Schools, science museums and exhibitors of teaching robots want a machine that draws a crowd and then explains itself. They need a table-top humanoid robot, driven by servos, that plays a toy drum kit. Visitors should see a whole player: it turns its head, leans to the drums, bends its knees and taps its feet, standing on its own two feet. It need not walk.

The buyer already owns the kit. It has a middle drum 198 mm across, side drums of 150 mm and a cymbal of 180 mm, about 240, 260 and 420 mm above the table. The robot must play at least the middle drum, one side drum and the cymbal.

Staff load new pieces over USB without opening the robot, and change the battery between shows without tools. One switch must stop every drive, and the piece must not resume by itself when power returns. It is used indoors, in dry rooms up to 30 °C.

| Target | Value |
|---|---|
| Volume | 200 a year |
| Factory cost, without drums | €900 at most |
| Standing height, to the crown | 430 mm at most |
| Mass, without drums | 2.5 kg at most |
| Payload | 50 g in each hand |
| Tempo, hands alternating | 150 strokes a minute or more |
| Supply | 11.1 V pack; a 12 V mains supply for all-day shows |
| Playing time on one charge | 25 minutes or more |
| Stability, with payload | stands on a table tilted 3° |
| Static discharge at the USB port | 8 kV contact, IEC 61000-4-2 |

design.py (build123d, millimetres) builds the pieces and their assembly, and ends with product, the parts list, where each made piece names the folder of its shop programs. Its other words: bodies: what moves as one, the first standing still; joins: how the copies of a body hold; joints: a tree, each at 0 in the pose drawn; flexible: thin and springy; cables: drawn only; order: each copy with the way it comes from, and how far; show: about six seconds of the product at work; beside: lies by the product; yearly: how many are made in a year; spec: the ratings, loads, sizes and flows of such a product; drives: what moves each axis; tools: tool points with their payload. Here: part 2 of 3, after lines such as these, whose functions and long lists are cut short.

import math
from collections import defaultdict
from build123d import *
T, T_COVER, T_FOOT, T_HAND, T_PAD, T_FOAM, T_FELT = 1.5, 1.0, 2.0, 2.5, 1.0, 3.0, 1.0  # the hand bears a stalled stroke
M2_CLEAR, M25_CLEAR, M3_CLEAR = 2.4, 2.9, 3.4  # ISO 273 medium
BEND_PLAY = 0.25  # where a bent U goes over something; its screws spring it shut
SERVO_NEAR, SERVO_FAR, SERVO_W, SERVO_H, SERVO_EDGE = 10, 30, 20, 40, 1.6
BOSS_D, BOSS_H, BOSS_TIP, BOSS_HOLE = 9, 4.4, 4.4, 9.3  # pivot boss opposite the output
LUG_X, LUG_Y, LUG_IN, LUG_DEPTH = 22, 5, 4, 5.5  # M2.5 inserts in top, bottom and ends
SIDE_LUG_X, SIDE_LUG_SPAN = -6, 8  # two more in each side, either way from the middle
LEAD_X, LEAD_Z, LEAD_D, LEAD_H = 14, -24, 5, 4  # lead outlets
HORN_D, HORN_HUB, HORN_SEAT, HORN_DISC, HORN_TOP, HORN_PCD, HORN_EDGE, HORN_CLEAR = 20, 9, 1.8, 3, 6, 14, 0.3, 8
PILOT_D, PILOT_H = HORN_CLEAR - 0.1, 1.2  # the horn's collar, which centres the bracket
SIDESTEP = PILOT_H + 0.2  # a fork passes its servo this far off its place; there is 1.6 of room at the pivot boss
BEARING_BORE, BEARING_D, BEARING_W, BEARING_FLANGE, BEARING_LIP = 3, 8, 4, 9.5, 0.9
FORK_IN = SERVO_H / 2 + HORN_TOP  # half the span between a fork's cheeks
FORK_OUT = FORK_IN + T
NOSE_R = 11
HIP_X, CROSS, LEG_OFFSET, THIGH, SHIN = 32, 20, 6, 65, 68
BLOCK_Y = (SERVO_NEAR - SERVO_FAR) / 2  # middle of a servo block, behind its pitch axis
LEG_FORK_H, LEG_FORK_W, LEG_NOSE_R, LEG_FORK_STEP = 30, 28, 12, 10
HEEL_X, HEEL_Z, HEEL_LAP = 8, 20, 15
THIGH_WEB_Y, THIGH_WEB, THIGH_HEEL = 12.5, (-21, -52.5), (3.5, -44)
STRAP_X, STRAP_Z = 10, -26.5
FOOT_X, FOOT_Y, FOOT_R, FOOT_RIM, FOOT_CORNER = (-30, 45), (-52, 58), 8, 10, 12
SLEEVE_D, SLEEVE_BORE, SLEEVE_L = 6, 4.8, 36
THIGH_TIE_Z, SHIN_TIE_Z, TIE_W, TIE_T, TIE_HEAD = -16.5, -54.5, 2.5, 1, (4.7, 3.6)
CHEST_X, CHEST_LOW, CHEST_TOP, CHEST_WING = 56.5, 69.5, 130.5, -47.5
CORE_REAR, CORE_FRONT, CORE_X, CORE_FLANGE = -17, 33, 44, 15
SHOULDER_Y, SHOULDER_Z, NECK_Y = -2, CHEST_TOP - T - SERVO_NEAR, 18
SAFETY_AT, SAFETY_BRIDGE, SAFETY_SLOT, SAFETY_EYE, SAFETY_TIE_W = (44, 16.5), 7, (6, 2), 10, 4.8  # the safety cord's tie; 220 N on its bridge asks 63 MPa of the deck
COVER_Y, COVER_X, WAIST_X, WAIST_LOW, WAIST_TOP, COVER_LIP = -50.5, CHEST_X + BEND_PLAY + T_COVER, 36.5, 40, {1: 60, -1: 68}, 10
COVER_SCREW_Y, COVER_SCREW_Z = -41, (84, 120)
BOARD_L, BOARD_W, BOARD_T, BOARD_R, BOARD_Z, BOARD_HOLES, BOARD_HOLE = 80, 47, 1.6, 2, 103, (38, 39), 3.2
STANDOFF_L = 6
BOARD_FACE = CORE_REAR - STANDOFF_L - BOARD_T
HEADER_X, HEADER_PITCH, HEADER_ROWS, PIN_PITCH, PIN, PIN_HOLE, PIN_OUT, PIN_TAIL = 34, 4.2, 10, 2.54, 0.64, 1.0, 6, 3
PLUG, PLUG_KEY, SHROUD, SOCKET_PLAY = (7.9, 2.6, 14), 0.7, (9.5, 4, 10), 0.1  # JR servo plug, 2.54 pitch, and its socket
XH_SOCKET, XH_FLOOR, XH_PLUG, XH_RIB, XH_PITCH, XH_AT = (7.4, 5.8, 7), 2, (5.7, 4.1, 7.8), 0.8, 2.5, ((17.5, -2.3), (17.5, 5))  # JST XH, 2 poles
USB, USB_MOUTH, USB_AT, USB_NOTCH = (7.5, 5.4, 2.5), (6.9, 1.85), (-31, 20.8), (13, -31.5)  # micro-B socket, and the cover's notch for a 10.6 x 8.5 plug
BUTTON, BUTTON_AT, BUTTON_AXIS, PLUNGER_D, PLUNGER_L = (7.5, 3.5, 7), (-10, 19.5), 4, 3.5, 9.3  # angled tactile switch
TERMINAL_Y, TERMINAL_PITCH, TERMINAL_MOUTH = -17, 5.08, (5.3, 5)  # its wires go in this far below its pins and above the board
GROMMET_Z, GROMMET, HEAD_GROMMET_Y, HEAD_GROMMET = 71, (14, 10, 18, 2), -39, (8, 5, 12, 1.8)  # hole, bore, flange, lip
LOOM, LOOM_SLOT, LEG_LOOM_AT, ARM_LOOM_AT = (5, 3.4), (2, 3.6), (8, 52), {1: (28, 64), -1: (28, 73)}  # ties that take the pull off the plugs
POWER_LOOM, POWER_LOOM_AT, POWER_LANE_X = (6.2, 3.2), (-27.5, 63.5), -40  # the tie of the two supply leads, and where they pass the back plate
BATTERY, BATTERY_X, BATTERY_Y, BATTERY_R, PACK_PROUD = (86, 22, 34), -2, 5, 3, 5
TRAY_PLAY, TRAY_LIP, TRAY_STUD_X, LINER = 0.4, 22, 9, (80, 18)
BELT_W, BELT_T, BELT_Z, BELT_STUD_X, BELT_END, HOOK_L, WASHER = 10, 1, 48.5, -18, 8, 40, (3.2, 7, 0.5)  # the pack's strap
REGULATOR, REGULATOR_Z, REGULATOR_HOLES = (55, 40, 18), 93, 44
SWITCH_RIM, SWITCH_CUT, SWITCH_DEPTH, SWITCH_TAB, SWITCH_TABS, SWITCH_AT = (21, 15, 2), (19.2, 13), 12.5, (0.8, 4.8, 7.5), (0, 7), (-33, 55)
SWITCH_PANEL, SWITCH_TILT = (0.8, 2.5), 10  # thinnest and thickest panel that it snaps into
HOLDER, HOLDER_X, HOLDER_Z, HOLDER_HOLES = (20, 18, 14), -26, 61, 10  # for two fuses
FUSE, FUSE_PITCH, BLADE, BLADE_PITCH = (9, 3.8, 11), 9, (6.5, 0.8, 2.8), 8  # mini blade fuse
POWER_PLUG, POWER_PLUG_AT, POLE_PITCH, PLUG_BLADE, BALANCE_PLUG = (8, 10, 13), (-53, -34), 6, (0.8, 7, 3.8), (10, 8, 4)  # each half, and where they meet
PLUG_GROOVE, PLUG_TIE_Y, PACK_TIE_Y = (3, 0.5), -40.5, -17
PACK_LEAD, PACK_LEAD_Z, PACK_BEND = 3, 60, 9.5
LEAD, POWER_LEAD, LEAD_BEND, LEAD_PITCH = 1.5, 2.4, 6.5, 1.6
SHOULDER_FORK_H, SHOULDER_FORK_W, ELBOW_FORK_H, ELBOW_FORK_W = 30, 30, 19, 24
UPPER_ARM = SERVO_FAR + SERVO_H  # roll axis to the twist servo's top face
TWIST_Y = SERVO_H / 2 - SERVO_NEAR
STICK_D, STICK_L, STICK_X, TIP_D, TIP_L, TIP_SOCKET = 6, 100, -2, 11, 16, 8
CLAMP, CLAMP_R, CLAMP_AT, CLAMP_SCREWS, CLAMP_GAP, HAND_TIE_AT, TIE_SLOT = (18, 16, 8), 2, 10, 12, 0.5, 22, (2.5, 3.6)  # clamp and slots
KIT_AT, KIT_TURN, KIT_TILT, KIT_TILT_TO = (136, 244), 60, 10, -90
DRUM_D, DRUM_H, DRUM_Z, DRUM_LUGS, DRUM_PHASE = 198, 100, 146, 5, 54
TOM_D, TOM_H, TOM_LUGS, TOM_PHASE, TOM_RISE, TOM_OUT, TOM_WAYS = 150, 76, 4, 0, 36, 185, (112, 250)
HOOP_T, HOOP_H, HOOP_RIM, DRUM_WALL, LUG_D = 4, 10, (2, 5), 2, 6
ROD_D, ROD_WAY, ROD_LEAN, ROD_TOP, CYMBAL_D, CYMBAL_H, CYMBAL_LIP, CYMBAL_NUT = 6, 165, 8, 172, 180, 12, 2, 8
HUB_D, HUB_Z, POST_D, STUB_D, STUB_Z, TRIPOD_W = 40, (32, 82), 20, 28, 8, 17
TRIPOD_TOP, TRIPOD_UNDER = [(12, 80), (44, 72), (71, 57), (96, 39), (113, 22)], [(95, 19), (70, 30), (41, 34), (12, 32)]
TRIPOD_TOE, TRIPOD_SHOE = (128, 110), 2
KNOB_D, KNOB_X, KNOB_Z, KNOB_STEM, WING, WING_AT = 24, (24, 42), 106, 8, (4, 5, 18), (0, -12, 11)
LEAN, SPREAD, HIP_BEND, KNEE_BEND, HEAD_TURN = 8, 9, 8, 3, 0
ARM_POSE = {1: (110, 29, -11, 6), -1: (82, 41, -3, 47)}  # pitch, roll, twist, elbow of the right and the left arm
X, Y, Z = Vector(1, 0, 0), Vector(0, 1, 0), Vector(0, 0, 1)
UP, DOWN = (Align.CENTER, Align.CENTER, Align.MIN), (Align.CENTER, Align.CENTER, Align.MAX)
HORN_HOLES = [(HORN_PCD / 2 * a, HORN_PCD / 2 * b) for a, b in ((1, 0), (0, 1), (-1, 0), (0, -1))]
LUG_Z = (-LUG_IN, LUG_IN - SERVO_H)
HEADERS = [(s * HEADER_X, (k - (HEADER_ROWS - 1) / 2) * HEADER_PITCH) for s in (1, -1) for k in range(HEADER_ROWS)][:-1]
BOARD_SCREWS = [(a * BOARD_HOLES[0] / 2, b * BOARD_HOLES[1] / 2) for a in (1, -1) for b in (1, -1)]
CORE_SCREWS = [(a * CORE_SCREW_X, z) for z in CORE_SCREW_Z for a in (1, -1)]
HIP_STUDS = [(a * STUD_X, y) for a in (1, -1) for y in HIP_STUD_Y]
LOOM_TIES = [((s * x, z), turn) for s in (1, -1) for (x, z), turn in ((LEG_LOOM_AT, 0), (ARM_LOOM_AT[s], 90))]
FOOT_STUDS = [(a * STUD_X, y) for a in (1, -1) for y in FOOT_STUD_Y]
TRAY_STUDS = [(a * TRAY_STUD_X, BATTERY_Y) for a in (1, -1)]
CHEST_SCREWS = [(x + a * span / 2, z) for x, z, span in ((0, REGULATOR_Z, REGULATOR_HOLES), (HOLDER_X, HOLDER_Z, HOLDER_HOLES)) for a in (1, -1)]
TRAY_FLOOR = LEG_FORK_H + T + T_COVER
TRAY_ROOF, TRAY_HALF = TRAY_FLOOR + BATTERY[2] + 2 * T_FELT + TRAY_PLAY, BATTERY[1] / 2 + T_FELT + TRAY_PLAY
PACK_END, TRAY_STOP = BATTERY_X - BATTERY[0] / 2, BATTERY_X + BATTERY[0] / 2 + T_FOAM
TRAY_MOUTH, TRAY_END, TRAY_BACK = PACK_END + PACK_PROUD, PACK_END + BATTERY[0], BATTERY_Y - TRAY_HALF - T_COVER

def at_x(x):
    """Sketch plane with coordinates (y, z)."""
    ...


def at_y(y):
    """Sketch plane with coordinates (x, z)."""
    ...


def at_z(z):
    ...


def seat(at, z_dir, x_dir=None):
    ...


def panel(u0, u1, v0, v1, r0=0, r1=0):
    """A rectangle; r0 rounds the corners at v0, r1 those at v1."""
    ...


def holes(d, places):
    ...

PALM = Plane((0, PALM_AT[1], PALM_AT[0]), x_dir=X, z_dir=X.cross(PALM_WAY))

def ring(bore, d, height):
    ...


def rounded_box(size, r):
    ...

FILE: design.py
def make_battery_strap():
    """Bolted to the tray's rear wall; it is drawn across the pack's end and laid on the hook tape in front, with nothing to thread."""
    corner, end = (BATTERY[1] - BATTERY_R) / 2, PACK_END - BELT_T / 2
    rear, front = TRAY_BACK - BELT_T / 2, CORE_FRONT + T + 1.5 * BELT_T
    with BuildPart() as part:
        with BuildSketch(at_z(BELT_Z)):
            with BuildLine() as run:
                FilletPolyline((BELT_STUD_X + BELT_END, rear), (TRAY_MOUTH - BELT_T, rear), (end, BATTERY_Y - corner), (end, BATTERY_Y + corner),
                               (-WAIST_X - BELT_T, front), (HOOK_L + BELT_END - WAIST_X, front), radius=BELT_T)
            trace(run.line, BELT_T)
        extrude(amount=BELT_W / 2, both=True)
        with BuildSketch(at_y(TRAY_BACK)):
            add(holes(M3_CLEAR, [(BELT_STUD_X, BELT_Z)]))
        extrude(amount=BELT_T, dir=-Y, mode=Mode.SUBTRACT)
    return part.part


def make_washer():
    return ring(*WASHER)


def make_hook_tape():
    with BuildPart() as part:
        Box(HOOK_L, BELT_W, BELT_T, align=UP)
    return part.part


def make_regulator():
    """Finned 6 V converter; z = 0 lies on the chest plate."""
    length, width, height = REGULATOR
    with BuildPart() as part:
        Box(length, width, height, align=UP)
        with Locations((0, 0, height)):
            with GridLocations(4, 0, 12, 1):
                Box(2, width, 3, align=DOWN, mode=Mode.SUBTRACT)
        with GridLocations(REGULATOR_HOLES, 0, 2, 1):
            Cylinder(1.5, LUG_DEPTH, align=UP, mode=Mode.SUBTRACT)
    return part.part


def make_fuse_holder():
    """Two ways with a common feed; z = 0 lies on the chest plate, and the fuses stand out toward -x."""
    with BuildPart() as part:
        Box(*HOLDER, align=UP)
        fillet(part.edges().filter_by(Axis.X), 1.5)
        with GridLocations(HOLDER_HOLES, 0, 2, 1):
            Cylinder(1.5, LUG_DEPTH, align=UP, mode=Mode.SUBTRACT)
        with Locations(*[(-HOLDER[0] / 2, a * FUSE_PITCH / 2, (HOLDER[2] + e * BLADE_PITCH) / 2) for a in (1, -1) for e in (1, -1)]):
            Box(2 * BLADE[0] + 1, BLADE[1] - 0.03, BLADE[2], mode=Mode.SUBTRACT)  # the contacts pinch the blades
    return part.part


def make_fuse():
    """Mini blade fuse, ISO 8820-3; x = 0 lies on its holder."""
    with BuildPart() as part:
        with Locations((-FUSE[0] / 2, 0, 0)):
            Box(*FUSE)
        with Locations(*[(BLADE[0] / 2, 0, e * BLADE_PITCH / 2) for e in (1, -1)]):
            Box(*BLADE)
    return part.part


def make_switch_housing():
    """Snap-in rocker switch; z = 0 is the panel's front."""
    (cut_l, cut_w), (length, _, rim), end = SWITCH_CUT, SWITCH_RIM, SWITCH_CUT[0] / 2 - 0.2
    with BuildPart() as part:
        Box(*SWITCH_RIM, align=UP)
        fillet(part.edges().filter_by(Axis.Z), 1)
        chamfer(part.faces().sort_by(Axis.Z)[-1].edges(), 0.5)
        Box(cut_l - 0.3, cut_w - 0.3, SWITCH_DEPTH, align=DOWN)
        with BuildSketch(Plane.XZ):  # snap wedges; their slopes take every panel thickness
            Polygon((end, -SWITCH_PANEL[0]), (end + 0.75, -SWITCH_PANEL[1] - 0.4), (end, -0.65 * SWITCH_DEPTH), align=None)
            mirror(about=Plane.YZ)
        extrude(amount=0.22 * cut_w, both=True)
        with Locations((0, 0, -2.5 - length / 10)):  # well for the rocker, and its pivots
            Box(cut_l - 2.3, cut_w - 1.7, length, align=UP, mode=Mode.SUBTRACT)
        with Locations(seat((0, 0, rim / 2), Y)):
            Cylinder(0.65, cut_w - 0.8, mode=Mode.SUBTRACT)
        with Locations(*[(x, 0, -SWITCH_DEPTH) for x in SWITCH_TABS]):
            Box(*SWITCH_TAB, align=DOWN)
            with Locations(seat((0, 0, -0.6 * SWITCH_TAB[2]), X)):
                Cylinder(SWITCH_TAB[1] / 7, 2, mode=Mode.SUBTRACT)
    return part.part


def make_switch_rocker():
    """Its O end is pressed."""
    r, slope, top = SWITCH_CUT[0] / 2 - 1.3, math.tan(math.radians(SWITCH_TILT)), SWITCH_RIM[2] / 2 + 0.3
    mark = lambda e: Plane(Location((e * 0.55 * r, 0, top + 0.55 * r * slope), (0, -e * SWITCH_TILT, 0)))
    with BuildPart() as level:
        with BuildSketch(Plane.XZ):
            Circle(r)
            Polygon((0, top), (r, top + r * slope), (r, -2), (-r, -2), (-r, top + r * slope), align=None, mode=Mode.INTERSECT)
        extrude(amount=SWITCH_CUT[1] / 2 - 1, both=True)
        with Locations(seat((0, 0, 0), Y)):
            Cylinder(0.6, SWITCH_CUT[1] - 0.9)
        with BuildSketch(mark(1)):
            Rectangle(0.4 * r, 0.6)
        extrude(amount=-0.2, mode=Mode.SUBTRACT)
        with BuildSketch(mark(-1)):
            Circle(0.2 * r)
            Circle(0.2 * r - 0.5, mode=Mode.SUBTRACT)
        extrude(amount=-0.2, mode=Mode.SUBTRACT)
    with BuildPart() as part:
        with Locations(Location((0, 0, SWITCH_RIM[2] / 2), (0, -SWITCH_TILT, 0))):
            add(level.part)
    return part.part


def plug_blades(play=0):
    """The two blades stand as a T, which keys the plug."""
    thick, wide = PLUG_BLADE[0] + play, PLUG_BLADE[2] + play
    with BuildSketch() as blades:
        with Locations((0, POLE_PITCH / 2)):
            Rectangle(wide, thick)
        with Locations((0, -POLE_PITCH / 2)):
            Rectangle(thick, wide)
    return blades.sketch


def make_power_plug():
    """The robot's half of the T plug; y = 0 meets the pack's half, and the tie lies in a groove of its grip."""
    (width, length, height), (groove, deep) = POWER_PLUG, PLUG_GROOVE
    with BuildPart() as part:
        with Locations((0, -length / 2, 0)):
            add(rounded_box(POWER_PLUG, deep))
        with BuildSketch(at_y(PLUG_TIE_Y - POWER_PLUG_AT[1])):
            Rectangle(width + 1, height + 1)
            Rectangle(width - 2 * deep, height - 2 * deep, mode=Mode.SUBTRACT)
        extrude(amount=groove / 2, both=True, mode=Mode.SUBTRACT)
        with BuildSketch(at_y(0)):
            add(plug_blades())
        extrude(amount=PLUG_BLADE[1], dir=Y)
    return part.part


def make_pack_socket():
    """The pack's half; its contacts pinch the blades."""
    with BuildPart() as part:
        with Locations((0, POWER_PLUG[1] / 2, 0)):
            add(rounded_box(POWER_PLUG, PLUG_GROOVE[1]))
        with BuildSketch(at_y(0)):
            add(plug_blades(-0.03))
        extrude(amount=PLUG_BLADE[1] + 0.5, dir=Y, mode=Mode.SUBTRACT)
    return part.part


def make_balance_plug():
    return rounded_box(BALANCE_PLUG, 0.5)


def rubber_grommet(hole, bore, flange, lip, sheet):
    """The sheet lies from z = 0 down."""
    with BuildPart() as part:
        with Locations((0, 0, lip / 2), (0, 0, -sheet - lip / 2)):
            Cylinder(flange / 2, lip)
        fillet(part.edges(), 0.4 * lip)
        Cylinder(hole / 2, sheet, align=DOWN)
        with Locations((0, 0, lip)):
            Cylinder(bore / 2, sheet + 2 * lip, align=DOWN, mode=Mode.SUBTRACT)
        fillet(part.edges().filter_by(GeomType.CIRCLE).filter_by(lambda e: math.isclose(e.radius, bore / 2)), 0.2 * lip)
    return part.part


def make_grommet():
    return rubber_grommet(*GROMMET, T)


def make_head_grommet():
    """Split, so that it opens round the head's lead: the plug needn't pass it. The split looks away from the cover's throat."""
    with BuildPart() as part:
        add(rubber_grommet(*HEAD_GROMMET, T_COVER))
        Box(0.2, HEAD_GROMMET[2], HEAD_GROMMET[2], align=(Align.CENTER, Align.MAX, Align.CENTER), mode=Mode.SUBTRACT)
    return part.part


def make_sleeve():
    return ring(SLEEVE_BORE, SLEEVE_D, SLEEVE_L)


def cable_tie(bundle, head_at, broad=TIE_W):
    """A tie drawn tight round that outline."""
    with BuildPart() as part:
        with BuildSketch():
            add(bundle)
            offset(amount=TIE_T)
            with Locations(head_at):
                RectangleRounded(TIE_HEAD[0], TIE_HEAD[1], 0.8)
            add(bundle, mode=Mode.SUBTRACT)
        extrude(amount=broad / 2, both=True)
    return part.part


def make_leg_tie():
    """Round a cheek (y = -T to 0) and the sleeve that lies on it."""
    r, half = SLEEVE_D / 2, NOSE_R
    slope = 2 * math.atan2(r, half)
    u, v = r * math.sin(slope), r + r * math.cos(slope)
    with BuildSketch() as bundle:
        Polygon((-half, -T), (half, -T), (half, 0), (u, v), (-u, v), (-half, 0), align=None)
        with Locations((0, r)):
            Circle(r)
    return cable_tie(bundle.sketch, (half, 2))


def plate_tie(width, height, broad=TIE_W):
    """Round a bundle and through the sheet that it lies on, whose face is y = 0."""
    return cable_tie(panel(-width / 2, width / 2, -T, height, r1=0.8), (0, height + TIE_HEAD[1] / 2), broad)


def make_loom_tie():
    return plate_tie(*LOOM)


def make_power_tie():
    return plate_tie(*POWER_LOOM)


def make_safety_tie():
    """Round the bridge between the deck's two slots; it stands up as an eye for the safety cord's hook"""
    return plate_tie(SAFETY_BRIDGE, SAFETY_EYE, SAFETY_TIE_W)


def make_plug_tie():
    """Round the T plug's groove and through its seat, whose top is y = 0; the head lies inboard."""
    half, top = POWER_PLUG[0] / 2 - PLUG_GROOVE[1], POWER_PLUG[2] - PLUG_GROOVE[1]
    return cable_tie(panel(-half, half, -T, top), (half + TIE_HEAD[1] / 2, top / 2))


def make_pack_tie():
    """Binds the balance lead to the pack's red lead, which runs through the origin."""
    r = PACK_LEAD / 2
    return cable_tie(panel(-r, r, -r, r + LEAD_PITCH, 1, 1), (r + TIE_HEAD[1] / 2, LEAD_PITCH / 2))


def make_stick_tie():
    """Round the stick and through the palm, whose top is y = 0."""
    r = STICK_D / 2
    with BuildSketch() as bundle:
        add(panel(-r, r, -T_HAND, r))
        with Locations((0, r)):
            Circle(r)
    return cable_tie(bundle.sketch, (0, STICK_D + TIE_HEAD[1] / 2))


# ---------------------------------------------------------------- the toy drum kit that it plays
DRUM = Pos(*KIT_AT, DRUM_Z) * Rot(0, 0, KIT_TILT_TO) * Rot(0, KIT_TILT, 0)
TOMS = [Rot(0, 0, way) * Pos(TOM_OUT, 0, TOM_RISE) * Rot(0, 0, -way) for way in TOM_WAYS]
ROD = Rot(0, 0, ROD_WAY) * Pos(DRUM_D / 2 + HOOP_T + ROD_D / 2, 0, DRUM_H - HOOP_H / 2) * Rot(-ROD_LEAN, 0, 0)


def drum_shell(d, height):
    with BuildPart() as part:
        Cylinder(d / 2, height - HOOP_H / 2, align=UP)
        with Locations((0, 0, DRUM_WALL)):
            Cylinder(d / 2 - DRUM_WALL, height, align=UP, mode=Mode.SUBTRACT)
    return part.part


def drum_head(d):
    with BuildPart() as part:
        Cylinder(d / 2, 1, align=UP)
    return part.part


def drum_trim(d, height, lugs, phase):
    with BuildPart() as part:
        with Locations((0, 0, 0), (0, 0, height - HOOP_H)):
            Cylinder(d / 2 + HOOP_T, HOOP_H, align=UP)
        fillet(part.edges().filter_by(GeomType.CIRCLE), 1.5)
        with Locations((0, 0, -HOOP_RIM[1]), (0, 0, height - HOOP_H / 2)):  # each hoop steps in to a rim
            Cylinder(d / 2 + HOOP_RIM[0], HOOP_RIM[1] + HOOP_H / 2, align=UP)
        with PolarLocations(d / 2 + HOOP_T + 0.5, lugs, phase):
            with Locations((0, 0, height / 2)):
                Cylinder(LUG_D / 3, height - HOOP_H)
                Cylinder(LUG_D / 2, height / 3)
            with Locations((0, 0, HOOP_H / 2), (0, 0, height - HOOP_H / 2)):
                Box(LUG_D + 1, 2 * LUG_D, HOOP_H - 4)
            with Locations((1, 0, 1), (1, 0, height - 1)):  # heads of the tension rods
                Cylinder(LUG_D / 3, LUG_D)
        with Locations((0, 0, height / 2)):
            Cylinder(d / 2, height + 2 * HOOP_RIM[1], mode=Mode.SUBTRACT)
    return part.part


def make_drum_trim():
    """Plated hoops and lugs of the three drums, the toms' arms, and the cymbal's rod with its wing screw."""
    with BuildPart() as part:
        add(drum_trim(DRUM_D, DRUM_H, DRUM_LUGS, DRUM_PHASE))
        with Locations(*TOMS):
            add(drum_trim(TOM_D, TOM_H, TOM_LUGS, TOM_PHASE))
        inner, outer = DRUM_D / 2 + 1, TOM_OUT - TOM_D / 2 - 1
        with BuildSketch(*[Plane.XZ.rotated((0, 0, way)) for way in TOM_WAYS]):
            add(panel(inner, outer, TOM_RISE + 2, TOM_RISE + TOM_H - 2, 2, 2))
        extrude(amount=2, both=True)
        with Locations(ROD):
            Cylinder(ROD_D / 2, ROD_TOP, align=UP)
            Cylinder(ROD_D / 2, DRUM_H - HOOP_H, align=DOWN)
            with Locations((0, 0, 0), (0, 0, HOOP_H - DRUM_H)):
                Box(ROD_D + 4, ROD_D + 6, HOOP_H + 4)
            with Locations(seat((0, 0, HOOP_H / 2), -Y)):
                Cylinder(WING[0] / 2 - 0.5, -WING_AT[1], align=UP)
            with Locations(WING_AT):
                Box(*WING)
    return part.part


def make_cymbal():
    with BuildPart() as part:
        with BuildSketch(Plane.XZ):
            crown = [(0, CYMBAL_H), (8, CYMBAL_H), (22, CYMBAL_H / 2), (CYMBAL_D / 2, 0)]
            Polygon(*[(r, z - CYMBAL_H) for r, z in crown], *[(r, z - CYMBAL_H + 1) for r, z in crown[::-1]], align=None)
            with Locations((CYMBAL_D / 2, 1 - CYMBAL_H)):  # turned-down edge
                Rectangle(CYMBAL_LIP, CYMBAL_LIP + 1, align=(Align.MAX, Align.MAX))
        revolve(axis=Axis.Z)
        Cylinder(ROD_D, CYMBAL_NUT, align=UP)
        Cylinder(ROD_D / 2, 2 * CYMBAL_NUT, align=UP)  # the rod's end stands through the nut
    return part.part


def make_drum_stand():
    with BuildPart() as leg:
        with BuildSketch(Plane.XZ):
            with BuildLine():
                Spline(*TRIPOD_TOP)
                Polyline(TRIPOD_TOP[-1], (TRIPOD_TOE[0], 3), (TRIPOD_TOE[0], 0), (TRIPOD_TOE[1], 0), TRIPOD_UNDER[0])
                Spline(*TRIPOD_UNDER)
                Line(TRIPOD_UNDER[-1], TRIPOD_TOP[0])
            make_face()
        extrude(amount=TRIPOD_W / 2, both=True)
        with BuildSketch(Plane.XZ):  # shoe
            (u0, v0), (u1, v1), e = TRIPOD_TOP[-1], TRIPOD_UNDER[0], TRIPOD_SHOE
            Polygon((u0 - e, v0 + 2 * e), (u1 + e, v1 - 2 * e), (TRIPOD_TOE[1] - e, 0), (TRIPOD_TOE[0] + e, 0), (TRIPOD_TOE[0] + e, 2 * e), align=None)
        extrude(amount=(TRIPOD_W + TRIPOD_SHOE) / 2, both=True)
    with BuildPart() as part:
        with Locations((0, 0, HUB_Z[0] - 2)):
            Cylinder(HUB_D / 2, HUB_Z[1] - HUB_Z[0] + 2, align=UP)
        with Locations((0, 0, STUB_Z)):
            Cylinder(STUB_D / 2, HUB_Z[0], align=UP)
            Cylinder(POST_D / 2, DRUM_Z, align=UP)
        with PolarLocations(0, 3, KIT_TURN):
            add(leg.part)
        with Locations(seat((0, 0, KNOB_Z), X)):  # the knob that sets the height
            Cylinder(KNOB_STEM / 2, KNOB_X[0], align=UP)
        with BuildSketch(at_x(KNOB_X[0])):
            with Locations((0, KNOB_Z)):
                RegularPolygon(KNOB_D / 2, 6)
            fillet(vertices(), 4)
        extrude(amount=KNOB_X[1] - KNOB_X[0])
        split(bisect_by=Plane(Pos(-KIT_AT[0], -KIT_AT[1]) * DRUM), keep=Keep.BOTTOM)
    return part.part


# ---------------------------------------------------------------- frames of the links
def leg_frames(s):
    """Hip block, thigh, shin, ankle block and foot of the leg on side s, seen from the torso; the sole comes out level."""
    lean, spread = math.radians(LEAN), math.radians(SPREAD)
    pitch = math.degrees(math.atan(math.tan(lean) / math.cos(spread))) - HIP_BEND + KNEE_BEND
    roll = math.degrees(math.asin(math.sin(spread) * math.cos(lean)))
    hip = Pos(s * HIP_X, 0, 0) * Rot(0, -s * SPREAD, 0)
    thigh = hip * Pos(s * LEG_OFFSET, 0, -CROSS) * Rot(HIP_BEND, 0, 0)
    shin = thigh * Pos(0, 0, -THIGH) * Rot(-KNEE_BEND, 0, 0)
    ankle = shin * Pos(0, 0, -SHIN) * Rot(pitch, 0, 0) * Pos(-s * LEG_OFFSET, 0, -CROSS)
    return [hip, thigh, shin, ankle, ankle * Rot(0, s * roll, 0)], pitch, roll


def arm_frames(s):
    """Shoulder fork, upper arm, elbow fork and forearm on side s, seen from the torso."""
    pitch, roll, twist, elbow = ARM_POSE[s]
    shoulder = Pos(s * (CHEST_X - T + HORN_TOP), SHOULDER_Y, SHOULDER_Z) * Rot(pitch, 0, 0)
    upper = shoulder * Pos(s * SHOULDER_FORK_H, 0, 0) * Rot(0, -s * roll, 0)
    fork_ = upper * Pos(0, TWIST_Y, -UPPER_ARM - HORN_TOP) * Rot(0, 0, s * twist)
    return [shoulder, upper, fork_, fork_ * Pos(0, 0, -ELBOW_FORK_H) * Rot(0, s * elbow, 0)]


SIDES = {1: "right", -1: "left"}
LEG_LINKS, ARM_LINKS = ("hip block", "thigh", "shin", "ankle block", "foot"), ("shoulder", "upper arm", "elbow fork", "forearm")
ANKLE = (Rot(-LEAN, 0, 0) * leg_frames(1)[0][-1]).position
TORSO = Pos(0, -ANKLE.Y, LEG_FORK_H + T_FOOT + T_PAD - ANKLE.Z) * Rot(-LEAN, 0, 0)
FRAME = {"torso": TORSO, "head": TORSO * Pos(0, NECK_Y, CHEST_TOP) * Rot(0, 0, HEAD_TURN)}
for s, side in SIDES.items():
    FRAME |= {f"{side} {link}": TORSO * frame for link, frame in zip(LEG_LINKS + ARM_LINKS, leg_frames(s)[0] + arm_frames(s))}

# ---------------------------------------------------------------- where each copy sits, and how it gets there
PLACES, BODIES, WHERE = defaultdict(list), {body: [] for body in FRAME}, {}
JOINS, JOINTS, DRIVES, ORDER = [], [], [], []  # every screw goes in with medium threadlocker, which no join names
SERVO_STALL, SERVO_RATED, SERVO_SPEED = 1.47, 0.5, 375  # N m and degrees a second, at 6 V


def copy(piece, body, place=Location()):
    """A new copy on that body; place is in the body's frame."""
    PLACES[piece].append(FRAME[body] * place)
    name = f"{piece}-{len(PLACES[piece])}"
    BODIES[body].append(name)
    WHERE[name] = PLACES[piece][-1]
    return name


def point(frame, at):
    return [round(v, 3) for v in (frame * Pos(Vector(at))).position]


def way(frame, direction):
    return [round(v, 6) for v in ((frame * Pos(Vector(direction))).position - frame.position).normalized()]


def put(names, frame=None, direction=Z, travel=12):
    """A step of the order; the copies come from that direction of the frame."""
    return {"put": list(names)} | ({} if frame is None else {"from": way(frame, direction), "travel": travel})


def fasten(piece, body, places, direction, frame=Location(), travel=12):
    """Screws or nuts that come in side by side along one direction, and their step."""
    return put([copy(piece, body, frame * seat(at, direction)) for at in places], FRAME[body] * frame, direction, travel)


def clinch(piece, host, body, places, direction, frame=Location(), behind=False):
    """Self-clinching fasteners, pressed into their sheet; studs and standoffs go in from behind."""
    step = fasten(piece, body, places, direction, frame)
    JOINS.extend([name, host, "press"] for name in step["put"])
    return put(step["put"], FRAME[body] * frame, -direction) if behind else step


def group(name, steps):
    ORDER.append({"group": name, "steps": steps})
    return ["@" + name]


class Joint:
    """One servo with its horn, screws and bearing. case is the servo's place on the body that holds it.

    The servo is run to mid-travel on a tester before its horn goes on. 25 teeth against four holes set the bracket within
    1.8 deg of mid-range, and the controller stores the rest. The four screws hold about 3 N m by friction, twice the stall torque.
    """

    def __init__(self, name, on, moves, holder, case, axis, pose, limits, pivot=True, horn_x=Z):
        driven, kind = (moves if holder == on else on), ("Servo" if pivot else "Plain servo")
        self.holder, self.driven, self.place, self.frame = holder, driven, case, FRAME[holder] * case
        self.disc = FRAME[driven].inverse() * seat(self.frame.position, way(self.frame, Z), way(FRAME[driven], horn_x))
        self.case, self.output = copy(f"{kind} case", holder, case), copy(f"{kind} output", driven, self.disc)
        self.horn, self.servo = copy("Horn", driven, self.disc), [self.case, self.output]
        self.push_horn = put([self.horn], self.frame)
        JOINTS.append({"name": name, "type": "hinge", "on": on, "moves": moves, "at": point(self.frame, (0, 0, -SERVO_H / 2 * pivot)), "axis": way(FRAME[moves], axis),
                       "range": [round(limit - pose, 1) for limit in limits]})
        DRIVES.append({"joint": name, "by": self.servo, "rated": SERVO_RATED, "peak": SERVO_STALL, "speed": SERVO_SPEED, "brake": False})

    def lugs(self, end, sheet=T, rows=LUG_Z, sides=(1, -1), piece="Case screw"):
        """Screws into the case's "near" or "far" end, its "top", its "bottom" or a "side"."""
        if end == "side":
            return fasten(piece, self.holder, [(SIDE_LUG_X, sides[0] * (SERVO_W / 2 + sheet), e * SIDE_LUG_SPAN - SERVO_H / 2) for e in (1, -1)], sides[0] * Y, self.place)
        if end in ("top", "bottom"):
            z, direction = (sheet, Z) if end == "top" else (-SERVO_H - sheet, -Z)
            return fasten(piece, self.holder, [(LUG_X, e * LUG_Y, z) for e in sides], direction, self.place)
        x, direction = (SERVO_FAR + sheet, X) if end == "far" else (-SERVO_NEAR - sheet, -X)
        return fasten(piece, self.holder, [(x, e * LUG_Y, z) for e in sides for z in rows], direction, self.place)

    def mate(self, names, frame, direction, travel, fork_moves=False):
        """Fork and servo slide together from the side, and then along the axis, onto the horn's collar."""
        return {"put": list(names), "path": [[SIDESTEP * v for v in way(self.frame, Z if fork_moves else -Z)], [travel * v for v in way(frame, direction)]]}

    def close(self, forked=False):
        """The steps that fix the driven bracket: bearing and pivot screw, centre screw, four disc screws."""
        steps = []
        if forked:
            low = Pos(0, 0, -SERVO_H - BOSS_H - BEARING_W)
            rings = [copy("Bearing outer ring", self.driven, self.disc * low), copy("Bearing inner ring", self.holder, self.place * low)]
            steps = [put(rings, self.frame, -Z, 6), fasten("Pivot screw", self.holder, [low.position], -Z, self.place, 9)]
        return steps + [fasten("Horn screw", self.driven, [(0, 0, HORN_TOP + PILOT_H)], Z, self.disc, 9), fasten("Disc screw", self.driven, [(x, y, HORN_TOP + T) for x, y in HORN_HOLES], Z, self.disc, 6)]


def cross_block(body, s, v, roll, pitch):
    """Two servos between two cross plates; v is 1 at the hip, where the roll servo lies on top, and -1 at the ankle."""
    rear, front = (copy("Cross plate", body, seat((0, y, 0), -s * v * Y, s * X)) for y in (-SERVO_FAR - T / 2, SERVO_NEAR + T / 2))
    frame = FRAME[body]
    return group(body, [put(roll.servo), put(pitch.servo, frame, -v * Z), put([rear], frame, -Y), roll.lugs("top"), pitch.lugs("far"),
                        put([front], frame, Y), roll.lugs("bottom"), pitch.lugs("near"), roll.push_horn, pitch.push_horn])


def dress(body, s, tie_z, sleeve_z):
    """Sleeve for the ankle leads, tied to a link's inner cheek."""
    sleeve = copy("Sleeve", body, Pos(-s * (FORK_OUT + SLEEVE_D / 2), 0, sleeve_z))
    tie = copy("Leg tie", body, seat((-s * FORK_OUT, 0, tie_z), s * Z, Y))
    JOINS.extend([[tie, sleeve, "tie"], [tie, BODIES[body][0], "tie"]])
    return [put([sleeve], FRAME[body], -s * X), {"put": [tie], "in_place": "tied"}]


def leg(s):
    side = SIDES[s]
    hip, thigh, shin, ankle, foot = (f"{side} {link}" for link in LEG_LINKS)
    _, pitch_pose, roll_pose = leg_frames(s)
    thigh_piece, shin_piece = copy("Thigh", thigh), copy("Shin", shin)
    roll_seat, outer = seat((0, -SERVO_FAR, 0), -Y, s * X), s * (LEG_OFFSET + SERVO_H / 2)
    hip_roll = Joint(f"{side} hip roll", "torso", hip, hip, roll_seat, -s * Y, SPREAD, (-10, 45))
    hip_pitch = Joint(f"{side} hip pitch", hip, thigh, hip, seat((outer, 0, -CROSS), s * X, -Y), X, HIP_BEND, (-30, 90))
    knee = Joint(f"{side} knee", thigh, shin, thigh, seat((s * SERVO_H / 2, 0, -THIGH), s * X, Z), -X, KNEE_BEND, (0, 120))
    ankle_pitch = Joint(f"{side} ankle pitch", shin, ankle, ankle, seat((outer, 0, CROSS), s * X, -Y), X, pitch_pose, (-60, 60))
    ankle_roll = Joint(f"{side} ankle roll", ankle, foot, ankle, roll_seat, s * Y, roll_pose, (-30, 30))
    hip_block, ankle_block = cross_block(hip, s, 1, hip_roll, hip_pitch), cross_block(ankle, s, -1, ankle_roll, ankle_pitch)

    strap = copy("Knee strap", thigh, Pos(0, 0, -THIGH))
    knee_unit = group(f"{side} knee unit", [
        put([strap]), clinch("Clinch nut", strap, thigh, [(e * STRAP_X, THIGH_WEB_Y - T, STRAP_Z) for e in (1, -1)], -Y),
        put(knee.servo, FRAME[thigh], Y, 30), knee.lugs("far"), knee.lugs("side", sides=(s,)), knee.lugs("near", T + BEND_PLAY, sides=(s,)), knee.push_horn])

    floor, upturned = Pos(0, 0, -LEG_FORK_H), Pos(0, BLOCK_Y, 0) * Rot(0, 180, 0)
    tray, fork_, heel = copy(f"{side.title()} foot", foot, floor), copy("Ankle fork", foot, upturned), copy("Heel cheek", foot, upturned)
    pad = copy("Sole pad", foot, floor * Pos(s * sum(FOOT_X) / 2, sum(FOOT_Y) / 2, -T_FOOT - T_PAD))
    JOINS.append([pad, tray, "glue"])
    fork_unit = group(f"{side} ankle fork", [
        put([fork_]), clinch("Small clinch nut", fork_, foot, [(e * HEEL_X, T - FORK_IN, HEEL_Z) for e in (1, -1)], Y, upturned),
        put([heel], FRAME[foot], -Y), fasten("Case screw", foot, [(e * HEEL_X, -FORK_OUT, HEEL_Z) for e in (1, -1)], -Y, upturned)])
    foot_unit = group(foot, [
        put([tray]), clinch("Stud", tray, foot, [(x, y, -T_FOOT) for x, y in FOOT_STUDS], Z, floor, behind=True), put([pad], FRAME[foot], -Z),
        put(fork_unit, FRAME[foot]), fasten("Lock nut", foot, [(x, y, T) for x, y in FOOT_STUDS], Z, floor)])

    whole = group(f"{side} leg", [
        put([thigh_piece]), put(knee_unit, FRAME[thigh], -Z, 45), fasten("Frame screw", thigh, [(e * STRAP_X, THIGH_WEB_Y + T, STRAP_Z) for e in (1, -1)], Y),
        hip_pitch.mate(hip_block, FRAME[thigh], Z, 45), *hip_pitch.close(forked=True), knee.mate([shin_piece], FRAME[shin], -Z, 30, fork_moves=True), *knee.close(forked=True),
        ankle_pitch.mate(ankle_block, FRAME[shin], -Z, 45), *ankle_pitch.close(forked=True), ankle_roll.mate(foot_unit, FRAME[foot], -Z, 40, fork_moves=True), *ankle_roll.close(forked=True),
        *dress(thigh, s, THIGH_TIE_Z, THIGH_TIE_Z + 3 - SLEEVE_L), *dress(shin, s, SHIN_TIE_Z, SHIN_TIE_Z - 3)])
    return [hip_roll.mate(whole, TORSO, -Z, 40), *hip_roll.close(forked=True)], [hip_roll, hip_pitch, knee, ankle_pitch, ankle_roll]

def arm(s):
    side = SIDES[s]
    shoulder, upper, elbow_fork, forearm = (f"{side} {link}" for link in ARM_LINKS)
    pose, horn_up = ARM_POSE[s], seat((0, SERVO_H / 2, 0), Y, -Z)
    pitch = Joint(f"{side} shoulder pitch", "torso", shoulder, "torso", seat((s * (CHEST_X - T), SHOULDER_Y, SHOULDER_Z), s * X, -Z), X, pose[0], (-30, 150), False)
    roll = Joint(f"{side} shoulder roll", shoulder, upper, upper, horn_up, -s * Y, pose[1], (0, 150))
    twist = Joint(f"{side} arm twist", upper, elbow_fork, upper, seat((0, TWIST_Y, -UPPER_ARM), -Z, -Y), s * Z, pose[2], (-90, 90), False, X)
    elbow = Joint(f"{side} elbow", elbow_fork, forearm, forearm, horn_up, s * Y, pose[3], (-90, 90))
    first_fork = copy("Shoulder fork", shoulder, Pos(s * SHOULDER_FORK_H, 0, 0) * Rot(0, -s * 90, 0))
    second_fork = copy("Elbow fork", elbow_fork, Pos(0, 0, -ELBOW_FORK_H))
    cradle, link, hand = copy("Upper arm", upper), copy("Arm link", upper), copy(f"{side.title()} hand", forearm)

    palm = Location(PALM) * Pos(s * STICK_X, 0, 0)
    along = palm * seat((0, 0, STICK_D / 2), Y)
    stick, tip = copy("Stick", forearm, along), copy("Stick tip", forearm, along * Pos(0, 0, STICK_L - TIP_SOCKET))
    clamp, tie = copy("Stick clamp", forearm, palm * Pos(0, CLAMP_AT, 0)), copy("Stick tie", forearm, palm * seat((0, HAND_TIE_AT, 0), -Y, X))
    JOINS.extend([[tip, stick, "glue"], [tie, stick, "tie"], [tie, hand, "tie"]])
    screws = [Vector(e * CLAMP_SCREWS / 2, CLAMP_AT) for e in (1, -1)]
    forearm_unit = group(forearm, [
        put([hand]), clinch("Small clinch nut", hand, forearm, [at - T_HAND * Z for at in screws], -Z, palm), put(elbow.servo, FRAME[forearm], Y, 45), elbow.lugs("bottom", T_HAND), elbow.push_horn,
        put([stick], FRAME[forearm] * along, Z, 40), put([tip], FRAME[forearm] * along), put([clamp], FRAME[forearm] * palm),
        fasten("Clamp screw", forearm, [at + CLAMP[2] * Z for at in screws], Z, palm), {"put": [tie], "in_place": "tied"}])
    whole = group(f"{side} arm", [
        put([cradle]), put(roll.servo, FRAME[upper], Y, 50), roll.lugs("bottom"), put(twist.servo, FRAME[upper], Y, 50), twist.lugs("far", rows=LUG_Z[:1]),
        put([link], FRAME[upper], Y), roll.lugs("top", piece="Black case screw"), twist.lugs("near", rows=LUG_Z[1:], piece="Black case screw"), roll.push_horn, twist.push_horn,
        put([second_fork], twist.frame), *twist.close(), elbow.mate(forearm_unit, FRAME[elbow_fork], -Z, 30), *elbow.close(forked=True)])
    inside = [{"put": pitch.servo, "path": [[7 * v for v in way(TORSO, -s * X)], [70 * v for v in way(TORSO, -Z)]]}, pitch.lugs("top"), pitch.lugs("near", rows=LUG_Z[1:])]
    outside = [pitch.push_horn, put([first_fork], pitch.frame), *pitch.close(), roll.mate(whole, FRAME[shoulder], s * X, 35), *roll.close(forked=True)]
    return inside, outside, [pitch, roll, twist, elbow], point(FRAME[forearm] * along, (0, 0, STICK_L - TIP_SOCKET + TIP_L - TIP_D / 2)), tip


chest, pelvis, back_plate, chest_plate, cover = (copy(piece, "torso") for piece in ("Chest frame", "Pelvis", "Back plate", "Chest plate", "Back cover"))
hip_forks = {s: copy("Hip fork", "torso", Pos(s * HIP_X, BLOCK_Y, 0)) for s in SIDES}
legs, arms = {s: leg(s) for s in SIDES}, {s: arm(s) for s in SIDES}

neck = Joint("head yaw", "torso", "head", "head", seat((0, 0, HORN_TOP), -Z, -Y), Z, HEAD_TURN, (-80, 80), False, X)
head_unit = group("head", [put(neck.servo), put([copy("Head hood", "head", neck.place)], FRAME["head"], Z, 40),
                           neck.lugs("far", T_COVER, LUG_Z[1:]), neck.lugs("near", T_COVER + BEND_PLAY, LUG_Z[1:]), neck.push_horn])

studs = [(s * HIP_X + x, y) for s in SIDES for x, y in HIP_STUDS]
pack_z = TRAY_FLOOR + T_FELT + BATTERY[2] / 2
battery, belt, battery_tray = copy("Battery", "torso", Pos(BATTERY_X, BATTERY_Y, pack_z)), copy("Battery strap", "torso"), copy("Battery tray", "torso")
cushion = copy("Battery pad", "torso", seat((TRAY_STOP, BATTERY_Y, pack_z), -X, Y))
walls = [((BATTERY_Y, TRAY_FLOOR), Z), ((BATTERY_Y, TRAY_ROOF), -Z), ((BATTERY_Y + TRAY_HALF, pack_z), -Y), ((BATTERY_Y - TRAY_HALF, TRAY_FLOOR + TRAY_LIP - LINER[1] / 2), Y)]
liners = [copy("Battery liner", "torso", seat((TRAY_MOUTH + LINER[0] / 2, *at), inward, X)) for at, inward in walls]
JOINS.extend([soft, battery_tray, "glue"] for soft in (cushion, *liners))
tray_unit = group("battery tray", [  # the strap's free end hangs open until the pack is in
    put([battery_tray]), clinch("Stud", battery_tray, "torso", [(x, y, TRAY_FLOOR) for x, y in TRAY_STUDS], -Z, behind=True),
    clinch("Stud", battery_tray, "torso", [(BELT_STUD_X, TRAY_BACK + T_COVER, BELT_Z)], -Y, behind=True), put([cushion], TORSO, -X, 100), put(liners, TORSO, -X, 100),
    {"put": [belt], "in_place": "wound"}, fasten("Washer", "torso", [(BELT_STUD_X, TRAY_BACK - BELT_T, BELT_Z)], -Y),
    fasten("Lock nut", "torso", [(BELT_STUD_X, TRAY_BACK - BELT_T - WASHER[2], BELT_Z)], -Y)])
flanges = ((CORE_REAR + T, Y), (CORE_FRONT - T, -Y))
pelvis_unit = group("pelvis", [
    put([pelvis]), *[clinch("Clinch nut", pelvis, "torso", [(x, y, z) for x, z in CORE_SCREWS[:2]], inward) for y, inward in flanges],
    clinch("Stud", pelvis, "torso", [(x, y, LEG_FORK_H + T) for x, y in studs], -Z, behind=True),
    put(hip_forks.values(), TORSO, -Z), fasten("Lock nut", "torso", [(x, y, LEG_FORK_H - T) for x, y in studs], -Z),
    put(tray_unit, TORSO), fasten("Lock nut", "torso", [(x, y, LEG_FORK_H) for x, y in TRAY_STUDS], -Z)])

grommet = copy("Grommet", "torso", seat((0, CORE_REAR, GROMMET_Z), Y))
JOINS.append([grommet, back_plate, "snap"])
back_unit = group("back plate", [put([back_plate]), clinch("Standoff", back_plate, "torso", [(x, CORE_REAR, BOARD_Z + z) for x, z in BOARD_SCREWS], -Y, behind=True), put([grommet], TORSO, -Y)])
loom_ties = [copy("Loom tie", "torso", Pos(x, CORE_REAR - T, z) * Rot(0, turn, 180)) for (x, z), turn in LOOM_TIES]
power_tie = copy("Power tie", "torso", Pos(POWER_LOOM_AT[0], CORE_REAR, POWER_LOOM_AT[1]))
head_grommet = copy("Head grommet", "torso", Pos(0, HEAD_GROMMET_Y, CHEST_TOP))
JOINS.extend([[tie, back_plate, "tie"] for tie in (*loom_ties, power_tie)] + [[head_grommet, cover, "snap"]])

# The switch is at the back of the waist, behind the arms' reach; 3 N on it is under half of what would tip the robot sideways
# Its flange is held at both ends and keeps 6.5 on each side of the cut-out: a thumb's 30 N asks 110 MPa at most of the sheet's 193
SWITCH = seat((-WAIST_X, *SWITCH_AT), -X, Y)
switch = [copy("Switch housing", "torso", SWITCH), copy("Switch rocker", "torso", SWITCH)]
JOINS.append([switch[0], cover, "snap"])
cover_unit = group("cover", [put([cover]), put(switch, TORSO, -X, 25)])

BOARD = seat((0, CORE_REAR - STANDOFF_L, BOARD_Z), -Y, X)
board = copy("Controller", "torso", BOARD)
sockets = [BOARD * Pos(x, y, BOARD_T) * Rot(0, 0, 0 if x > 0 else 180) for x, y in HEADERS]
headers, plugs = [copy("Servo header", "torso", at) for at in sockets], [copy("Servo plug", "torso", at * Pos(0, 0, PIN_PITCH)) for at in sockets]
headers += [copy("Logic socket", "torso", BOARD * Pos(x, y, BOARD_T)) for x, y in XH_AT]
plugs += [copy("Logic plug", "torso", BOARD * Pos(x, y, BOARD_T + XH_FLOOR)) for x, y in XH_AT]
controls = [copy("USB socket", "torso", BOARD * Pos(*USB_AT, BOARD_T)), copy("Start button", "torso", BOARD * Pos(*BUTTON_AT, BOARD_T))]
JOINS.extend([[part, board, "solder"] for part in headers + controls] + [[plug, header, "press"] for plug, header in zip(plugs, headers)])
board_unit = group("controller", [put([board]), put(headers[::2] + controls, TORSO, -Y), put(headers[1::2], TORSO, -Y)])

inner_face = lambda x, z: seat((x, CORE_FRONT, z), -Y, X)
regulator, holder = copy("Regulator", "torso", inner_face(0, REGULATOR_Z)), copy("Fuse holder", "torso", inner_face(HOLDER_X, HOLDER_Z))
fuses = [copy(piece, "torso", inner_face(HOLDER_X, HOLDER_Z) * Pos(-HOLDER[0] / 2, e * FUSE_PITCH / 2, HOLDER[2] / 2)) for piece, e in (("Fuse", 1), ("Logic fuse", -1))]
JOINS.extend([fuse, holder, "press"] for fuse in fuses)
hook_tape = copy("Hook tape", "torso", seat((HOOK_L / 2 - WAIST_X, CORE_FRONT + T, BELT_Z), Y, X))
JOINS.append([hook_tape, chest_plate, "glue"])
chest_unit = group("chest plate", [
    put([chest_plate]), put([regulator, holder], TORSO, -Y), put(fuses, TORSO, -X), fasten("Frame screw", "torso", [(x, CORE_FRONT + T, z) for x, z in CHEST_SCREWS], Y),
    put([hook_tape], TORSO, Y)])

# The robot's half of the T plug stays on its seat; the pack's half is gripped above and below and drawn off toward the front
MATE = Vector(*POWER_PLUG_AT, LEG_FORK_H + T + POWER_PLUG[2] / 2)
BALANCE_AT = MATE + Vector(0, BALANCE_PLUG[1] / 4, (POWER_PLUG[2] + BALANCE_PLUG[2]) / 2)
PACK_TIE_AT = Vector(MATE.X, PACK_TIE_Y, MATE.Z + POLE_PITCH / 2)
power_plug, pack_socket, balance_plug = copy("Power plug", "torso", Pos(MATE)), copy("Pack socket", "torso", Pos(MATE)), copy("Balance plug", "torso", Pos(BALANCE_AT))
plug_tie, pack_tie = copy("Plug tie", "torso", seat((MATE.X, PLUG_TIE_Y, LEG_FORK_H + T), -Y, X)), copy("Pack tie", "torso", seat(PACK_TIE_AT, -Y, X))
JOINS.extend([[plug_tie, power_plug, "tie"], [plug_tie, pelvis, "tie"], [pack_socket, power_plug, "press"]])
safety_tie = copy("Safety tie", "torso", seat((*SAFETY_AT, CHEST_TOP), X, Y))
JOINS.append([safety_tie, chest, "tie"])

grounded = TORSO.inverse()
kit = [copy("Drum stand", "torso", grounded * Pos(*KIT_AT)), copy("Drum trim", "torso", grounded * DRUM), copy("Cymbal", "torso", grounded * DRUM * ROD * Pos(0, 0, ROD_TOP))]
for piece, at, height in [("Drum", Location(), DRUM_H)] + [("Tom", tom, TOM_H) for tom in TOMS]:
    kit += [copy(f"{piece} shell", "torso", grounded * DRUM * at), copy(f"{piece} head", "torso", grounded * DRUM * at * Pos(0, 0, height - HOOP_H / 2))]

ORDER += [
    put([chest]), *[clinch("Clinch nut", chest, "torso", [(x, y, z) for x, z in CORE_SCREWS[2:]], inward) for y, inward in flanges],
    *[clinch("Clinch nut", chest, "torso", [(s * (CHEST_X - T), COVER_SCREW_Y, z) for z in COVER_SCREW_Z], -s * X) for s in SIDES],
    *arms[1][0], *arms[-1][0], put(head_unit, TORSO), *neck.close(),
    put(back_unit, TORSO, -Y), fasten("Frame screw", "torso", [(x, CORE_REAR - T, z) for x, z in CORE_SCREWS[2:]], -Y),
    {"put": [power_tie], "in_place": "tied"}, put(pelvis_unit, TORSO, Y, 80), fasten("Frame screw", "torso", [(x, CORE_REAR - T, z) for x, z in CORE_SCREWS[:2]], -Y),
    put([power_plug], TORSO, -X), {"put": [plug_tie], "in_place": "tied"}, {"put": [safety_tie], "in_place": "tied"},
    put(chest_unit, TORSO, Y, 35), fasten("Frame screw", "torso", [(x, CORE_FRONT + T, z) for x, z in CORE_SCREWS], Y),
    put(board_unit, TORSO, -Y), fasten("Frame screw", "torso", [(x, y, BOARD_T) for x, y in BOARD_SCREWS], Z, BOARD),
    *legs[1][0], *legs[-1][0], *arms[1][1], *arms[-1][1], put(plugs, TORSO, -Y), {"put": loom_ties, "in_place": "tied"},
    put(cover_unit, TORSO, -Y, 40), *[fasten("Cover screw", "torso", [(s * COVER_X, COVER_SCREW_Y, z) for z in COVER_SCREW_Z], s * X) for s in SIDES], put([head_grommet], TORSO),
    put([battery], TORSO, -X, 100), put([pack_socket], TORSO, Y, 8), put([balance_plug], TORSO, -X), {"put": [pack_tie], "in_place": "tied"},
    put(kit, Location(), Y, 100)]

# ---------------------------------------------------------------- electrics
# 11.1 V rail: three-cell pack, 1500 mAh, 37 A, cut off at 30 A by its own board -> T plug -> fuse holder, in 2.5 mm2 wire.
#   25 A fuse -> regulator, which draws 22 A with all servos stalled. For all-day shows a 12 V supply takes the pack's place at the T plug.
#   2 A fuse -> logic lead -> J20.1 -> J22.1 -> switch -> back through J22.2 to U2, and through J20.2 to the regulator's enable input.
#   J20 and J22 are keyed and wired alike, pack and switched pack, with no ground pin: their plugs may change places.
#   The switch is the stop: without the enable voltage the regulator cuts every drive, whatever the controller does, as it does if a lead breaks.
#   With the switch open, 2.1 kOhm on the board holds that input under 0.11 V against the 50 uA that D3 leaks at 125 C; it turns on at 1.2 V.
# 6 V rail: regulator, 25 A and 50 A at peak -> two pairs of 1.5 mm2 -> terminal J21, 24 A a pole -> a resettable 1 A fuse for each servo
#   -> the middle pins of J1 to J19, 3 A. The 19 servos take 38 A at stall, 13 A at their rated torque, and about 4 A in drumming.
#   A blocked servo cuts its own motor after 3 s, 36 J. Its fuse stands behind that: it holds 0.8 A at 50 C, over the 0.7 A of rated torque,
#   passes the 2 A of a stroke for its tenth of a second, and trips by 1.8 A, under the stall current.
# 3.3 V rail: U2 on the controller, 50 mA, fed from the pack, so that the servos can't pull it down: microcontroller U1, USB bridge U3,
#   pilot light and beeper. U1 reads the switched pack, and warns at 10.2 V.
# Each servo holds its own motor, driver and potentiometer, has no brake, and takes supply and pulse by one three-core lead:
#   J1 to J5 right ankle roll, ankle pitch, knee, hip pitch, hip roll; J6 to J9 right elbow, arm twist, shoulder roll, shoulder pitch;
#   J11 to J19 the same on the left; J10 head yaw.
# Commands: the USB socket J23 loads motions and trims with the cover on. After switch-on the servos get no pulse until the start button SW1
#   is pressed, and then wake one by one. Each press starts or pauses the piece; a long one parks the robot upright, arms down, for switch-off.
#   The TVS array U4, beside J23, leads a static discharge on either data line to ground before it reaches U3.
LEAD_LEVEL = SERVO_H / 2 + LEAD_H - 1.2  # a lead leaves this far from its servo's middle
PLUG_TOP, XH_TOP = BOARD_FACE - PIN_PITCH - PLUG[2], BOARD_FACE - XH_FLOOR - XH_PLUG[2]
LOOM_Y = PLUG_TOP - LEAD_BEND
# The hanging loop under each shoulder, from the arm to the notch of the cover
ARM_LOOP = {1: [(93, 38, 72), (85, 24, 42), (72, 2, 24), (58, -16, 38), (49, -23, 57)],
            -1: [(-106, 20, 68), (-101, 13, 38), (-84, 0, 14), (-68, -9, 23), (-62, -14, 45), (-55, -18, 60), (-45, -22, 69)]}
HEAD_LOOP = [(6, -29, 168), (19, -44, 166), (21, -50, 152), (7, -43, 143)]
HIP_LOOP = [(7, -35, -29), (5, -52, -13), (5, -48, 11), (6, -29, 31)]  # slack for the hip's whole range
CABLES = []


def cable(d, finish, *stations):
    """Stations are (body, point) or (body, point, direction) in that body's frame; between them the cable runs smoothly."""
    spots = [Vector(point(FRAME[body], at)) for body, at, *_ in stations]
    through = []
    for k, (body, _, *given) in enumerate(stations):
        chords = [(b - a).normalized() for a, b in zip(spots[max(k - 1, 0):], spots[max(k - 1, 0) + 1:k + 2])]
        through.append([body, list(spots[k]), way(FRAME[body], given[0]) if given else way(Location(), sum(chords, Vector()))])
    CABLES.append({"d": d, "finish": finish, "through": through})


def to_plug(s, row, outside=False):
    """The last stretch of a lead, up beside its column of headers and over into its plug."""
    x, z, e = s * HEADER_X, BOARD_Z + HEADERS[row][1], s if outside else -s
    lane = x + e * (2 * LEAD_BEND + LEAD_PITCH * (row - 8 if outside else row))
    return [("torso", (lane, LOOM_Y, CHEST_LOW + (15 if outside else 5)), Z), ("torso", (lane, LOOM_Y, z - LEAD_BEND), Z), ("torso", (x + e * LEAD_BEND, LOOM_Y, z), -e * X), ("torso", (x, PLUG_TOP, z), Y)]


def tied(s, at, along, k):
    """Lead k of the bundle that a tie holds on the back plate."""
    across = s * X if along == Z else Z
    middle = Vector(s * at[0], CORE_REAR - T - LEAD_PITCH * (k // 3 + 0.5), at[1]) + LEAD_PITCH * (k % 3 - 1) * across
    return [("torso", middle + e * TIE_W * along, along) for e in (-1, 1)]


def leg_leads(s):
    hip, thigh, shin, ankle, _ = (f"{SIDES[s]} {link}" for link in LEG_LINKS)
    lane, back, r = -s * (FORK_OUT + SLEEVE_D / 2), s * (LEG_OFFSET - LEAD_LEVEL), LEAD_D / 2
    front = BLOCK_Y + LEAD_LEVEL
    waist = lambda row: [*[("torso", (s * (x + row % 3), y + LEAD_PITCH * row, z)) for x, y, z in HIP_LOOP], *tied(s, LEG_LOOM_AT, Z, row), *to_plug(s, row)]
    sleeved = lambda y: [(shin, (lane, y, SHIN_TIE_Z - 3), Z), (shin, (lane, y, SHIN_TIE_Z - 3 + SLEEVE_L), Z), (shin, (lane - s * 5, y - 7, -4)),
                         (thigh, (lane, y, THIGH_TIE_Z + 3 - SLEEVE_L), Z), (thigh, (lane, y, THIGH_TIE_Z + 3), Z), (thigh, (lane - s * 2, y - 11, -1), -Y)]
    runs = [
        [(ankle, (s * LEAD_X, front, r), Z), (ankle, (s * 8, front + 3, 20)), (ankle, (-s * 12, front + 7, 21)), (ankle, (-s * 27, 15, 19)), (shin, (lane - s * 2, 6, -SHIN + 1)), *sleeved(0.9), *waist(0)],
        [(ankle, (back, -LEAD_X - r, CROSS), -Y), (ankle, (-s * 23, -24, CROSS - 1)), (ankle, (-s * 29, -16, CROSS - 3)), (shin, (lane - s * 2, -5, -SHIN + 1)), *sleeved(-0.9), *waist(1)],
        [(thigh, (-s * LEAD_LEVEL, 0, LEAD_X + r - THIGH), Z), (thigh, (-s * LEAD_LEVEL, -4, -26)), (thigh, (-s * 25, -21, -9)), *waist(2)],
        [(hip, (back, -LEAD_X - r, -CROSS), -Y), *waist(3)],
        [(hip, (s * LEAD_X, front, r), Z), (hip, (s * 13, front - 1, 11)), (hip, (s * 7, 5, 15)), (hip, (-s * 5, -5, 14)), (hip, (-s * 19, -18, 12)), (hip, (-s * 24, -36, 6)), *waist(4)[2:]]]
    for run in runs:
        cable(LEAD, "black rubber", *run)


def arm_leads(s):
    _, upper, _, forearm = (f"{SIDES[s]} {link}" for link in ARM_LINKS)
    loop = lambda k: [("torso", (x + s * 1.6 * k, y + 2 * k, z + 4 * k * (z < 50))) for x, y, z in ARM_LOOP[s]] + tied(s, ARM_LOOM_AT[s], -s * X, k) + [("torso", (s * (12 - k), -34, 65 + k), -Y)]
    under, r, outlet = -LEAD_LEVEL, LEAD_D / 2, (s * (CHEST_X - T + LEAD_Z), SHOULDER_Y, SHOULDER_Z - SERVO_FAR - LEAD_H / 2)
    runs = [
        [(forearm, (0, -SERVO_H / 2 - LEAD_H, -LEAD_X), -Y), (forearm, (0, under - 15, -2), Z), (upper, (0, -34, -UPPER_ARM)), *loop(0), *to_plug(s, 5)],
        [(upper, (0, -SERVO_H / 2 - LEAD_H / 2, -UPPER_ARM - LEAD_Z), -Y), *loop(1), *to_plug(s, 6)],
        [(upper, (0, under, -LEAD_X - r), -Z), (upper, (0, under - 9, -LEAD_X - r - 10)), *loop(2), *to_plug(s, 7)],
        [("torso", outlet, -Z), ("torso", (s * 41, -9, 77)), ("torso", (s * 46, -32, 76)), *to_plug(s, 8, True)]]
    for run in runs:
        cable(LEAD, "black rubber", *run)


for s in SIDES:
    leg_leads(s)
    arm_leads(s)
# The head's slack is a loop outside the cover, 88 long for the 81 that 80 deg of yaw need: the lead is not drawn through the grommet.
# Inside, its lead is tied with the right arm's before it reaches its plug.
cable(LEAD, "black rubber", ("head", (0, -SERVO_FAR - LEAD_H / 2, HORN_TOP - LEAD_Z), -Y), *[("torso", at) for at in HEAD_LOOP],
      *[("torso", (0, HEAD_GROMMET_Y, CHEST_TOP + z), -Z) for z in (HEAD_GROMMET[3], -T_COVER - HEAD_GROMMET[3])], ("torso", (4, LOOM_Y, 105), -Z), ("torso", (7, LOOM_Y, CHEST_LOW + 5), -Z),
      ("torso", (11, -35, 62), Y), *tied(1, ARM_LOOM_AT[1], X, 3), ("torso", (42, -30, 69)), *to_plug(1, 9, True))


def wire(d, colour, *stations):
    """A cable that stays on the torso. Stations are (x, y, z) or (x, y, z, direction)."""
    cable(d, f"{colour} rubber", *[("torso", at[:3], *at[3:]) for at in stations])


(px, py, pz), pole, (tx, tz) = MATE, POLE_PITCH / 2, POWER_LOOM_AT
side_x, gear_y, holder_top = REGULATOR[0] / 2, CORE_FRONT - REGULATOR[2] / 2, HOLDER_Z + HOLDER[1] / 2
socket_y, over_red = py + POWER_PLUG[1], PACK_TIE_AT.Z + (PACK_LEAD + LEAD_PITCH) / 2


def from_pack(y, radius, slope):
    """A lead leaves the pack's end and turns down and to the rear, slope degrees under the level."""
    start, down = Vector(PACK_END, y, PACK_LEAD_Z), -Y.rotate(Axis.X, slope)
    return [(*start, -X), (*(start + radius * (down - X)), down)]


wire(PACK_LEAD, "red", *from_pack(BATTERY_Y, PACK_BEND, 55), (px, PACK_TIE_Y + TIE_W / 2, pz + pole, -Y), (px, socket_y, pz + pole, -Y))
wire(PACK_LEAD, "black", *from_pack(BATTERY_Y + 6, PACK_BEND, 65), (px, PACK_TIE_Y + TIE_W, pz - pole, -Y), (px, socket_y, pz - pole, -Y))
wire(LEAD, "red", *from_pack(BATTERY_Y - 6, LEAD_BEND, 65), *[(px, PACK_TIE_Y + e * TIE_W / 2, over_red, -Y) for e in (1, -1)], (px, BALANCE_AT.Y + BALANCE_PLUG[1] / 2, BALANCE_AT.Z, -Y))


def from_power_plug(e):
    """A supply lead turns behind the seat, runs in under the cover, climbs the back plate's front through its tie, and crosses over the tray's roof."""
    lane, low, y, end = e * POWER_LOOM[0] / 4, pz - pole, CORE_REAR + POWER_LOOM[1] / 2, py - POWER_PLUG[1]
    r = PACK_BEND + (1 + e) * POWER_LOOM[0] / 8
    return [(px, end, pz + e * pole, -Y), (px + r, end - r, low + (1 + e) * PACK_LEAD / 2, X), (px + 2 * r, end, low, Y), (lane + POWER_LANE_X, CORE_REAR - 8, low, Y),
            (lane + POWER_LANE_X + 5, CORE_REAR + 4, low + 11 - e, Z + 0.6 * X), *[(tx + lane, y, tz + k * TIE_W / 2, Z) for k in (-1, 1)], (tx + lane - 2, y + 10, tz + 13.5, Y + 0.4 * Z - 0.3 * X)]


wire(PACK_LEAD, "red", *from_power_plug(1), (HOLDER_X - 7, gear_y - 11.5, holder_top + 10, Y), (HOLDER_X - 7, gear_y - 2, holder_top, -Z))
wire(PACK_LEAD, "black", *from_power_plug(-1), (-side_x - 10, gear_y - 11, 84, Y), (-side_x, gear_y - 1, 84, X))
wire(PACK_LEAD, "red", (HOLDER_X - 7, gear_y + 3, holder_top, Z), (-side_x - 11, gear_y + 3, 87, Z), (-side_x, gear_y + 3, 98, X))

# Four 6 V leads go as a bundle under the right shoulder servo and through the grommet to the terminal
for colour, up, pole in (("red", 1, 0.5), ("black", -1, 1.5)):
    for e in (1, -1):
        u, v = e * (POWER_LEAD / 2 + 0.1), up * (POWER_LEAD / 2 + 0.1)
        wire(POWER_LEAD, colour, (side_x, gear_y + u, 80 + v, X), (side_x + 10 + u, gear_y - 10, 78 + v, -Y), (side_x, gear_y - 20 - u, 76 + v, -X), (11, gear_y - 20 - u, GROMMET_Z + 3 + v, -X),
             (u, -6, GROMMET_Z + 2 + v, -Y), (u, CORE_REAR - 2.5, GROMMET_Z + v, -Y), (e * pole * TERMINAL_PITCH, BOARD_FACE - TERMINAL_MOUTH[1], BOARD_Z + TERMINAL_Y - TERMINAL_MOUTH[0], Z))


def to_logic_plug(k, e):
    """The last stretch of a core, up over the board and into pole e of logic plug k."""
    x, z, y = XH_AT[k][0] + e * XH_PITCH / 2, BOARD_Z + XH_AT[k][1], XH_TOP - LEAD_BEND - 2 * k * LEAD
    return [(x, y, z - LEAD_BEND - 2 * k * LEAD, Z), (x, XH_TOP, z, Y)]
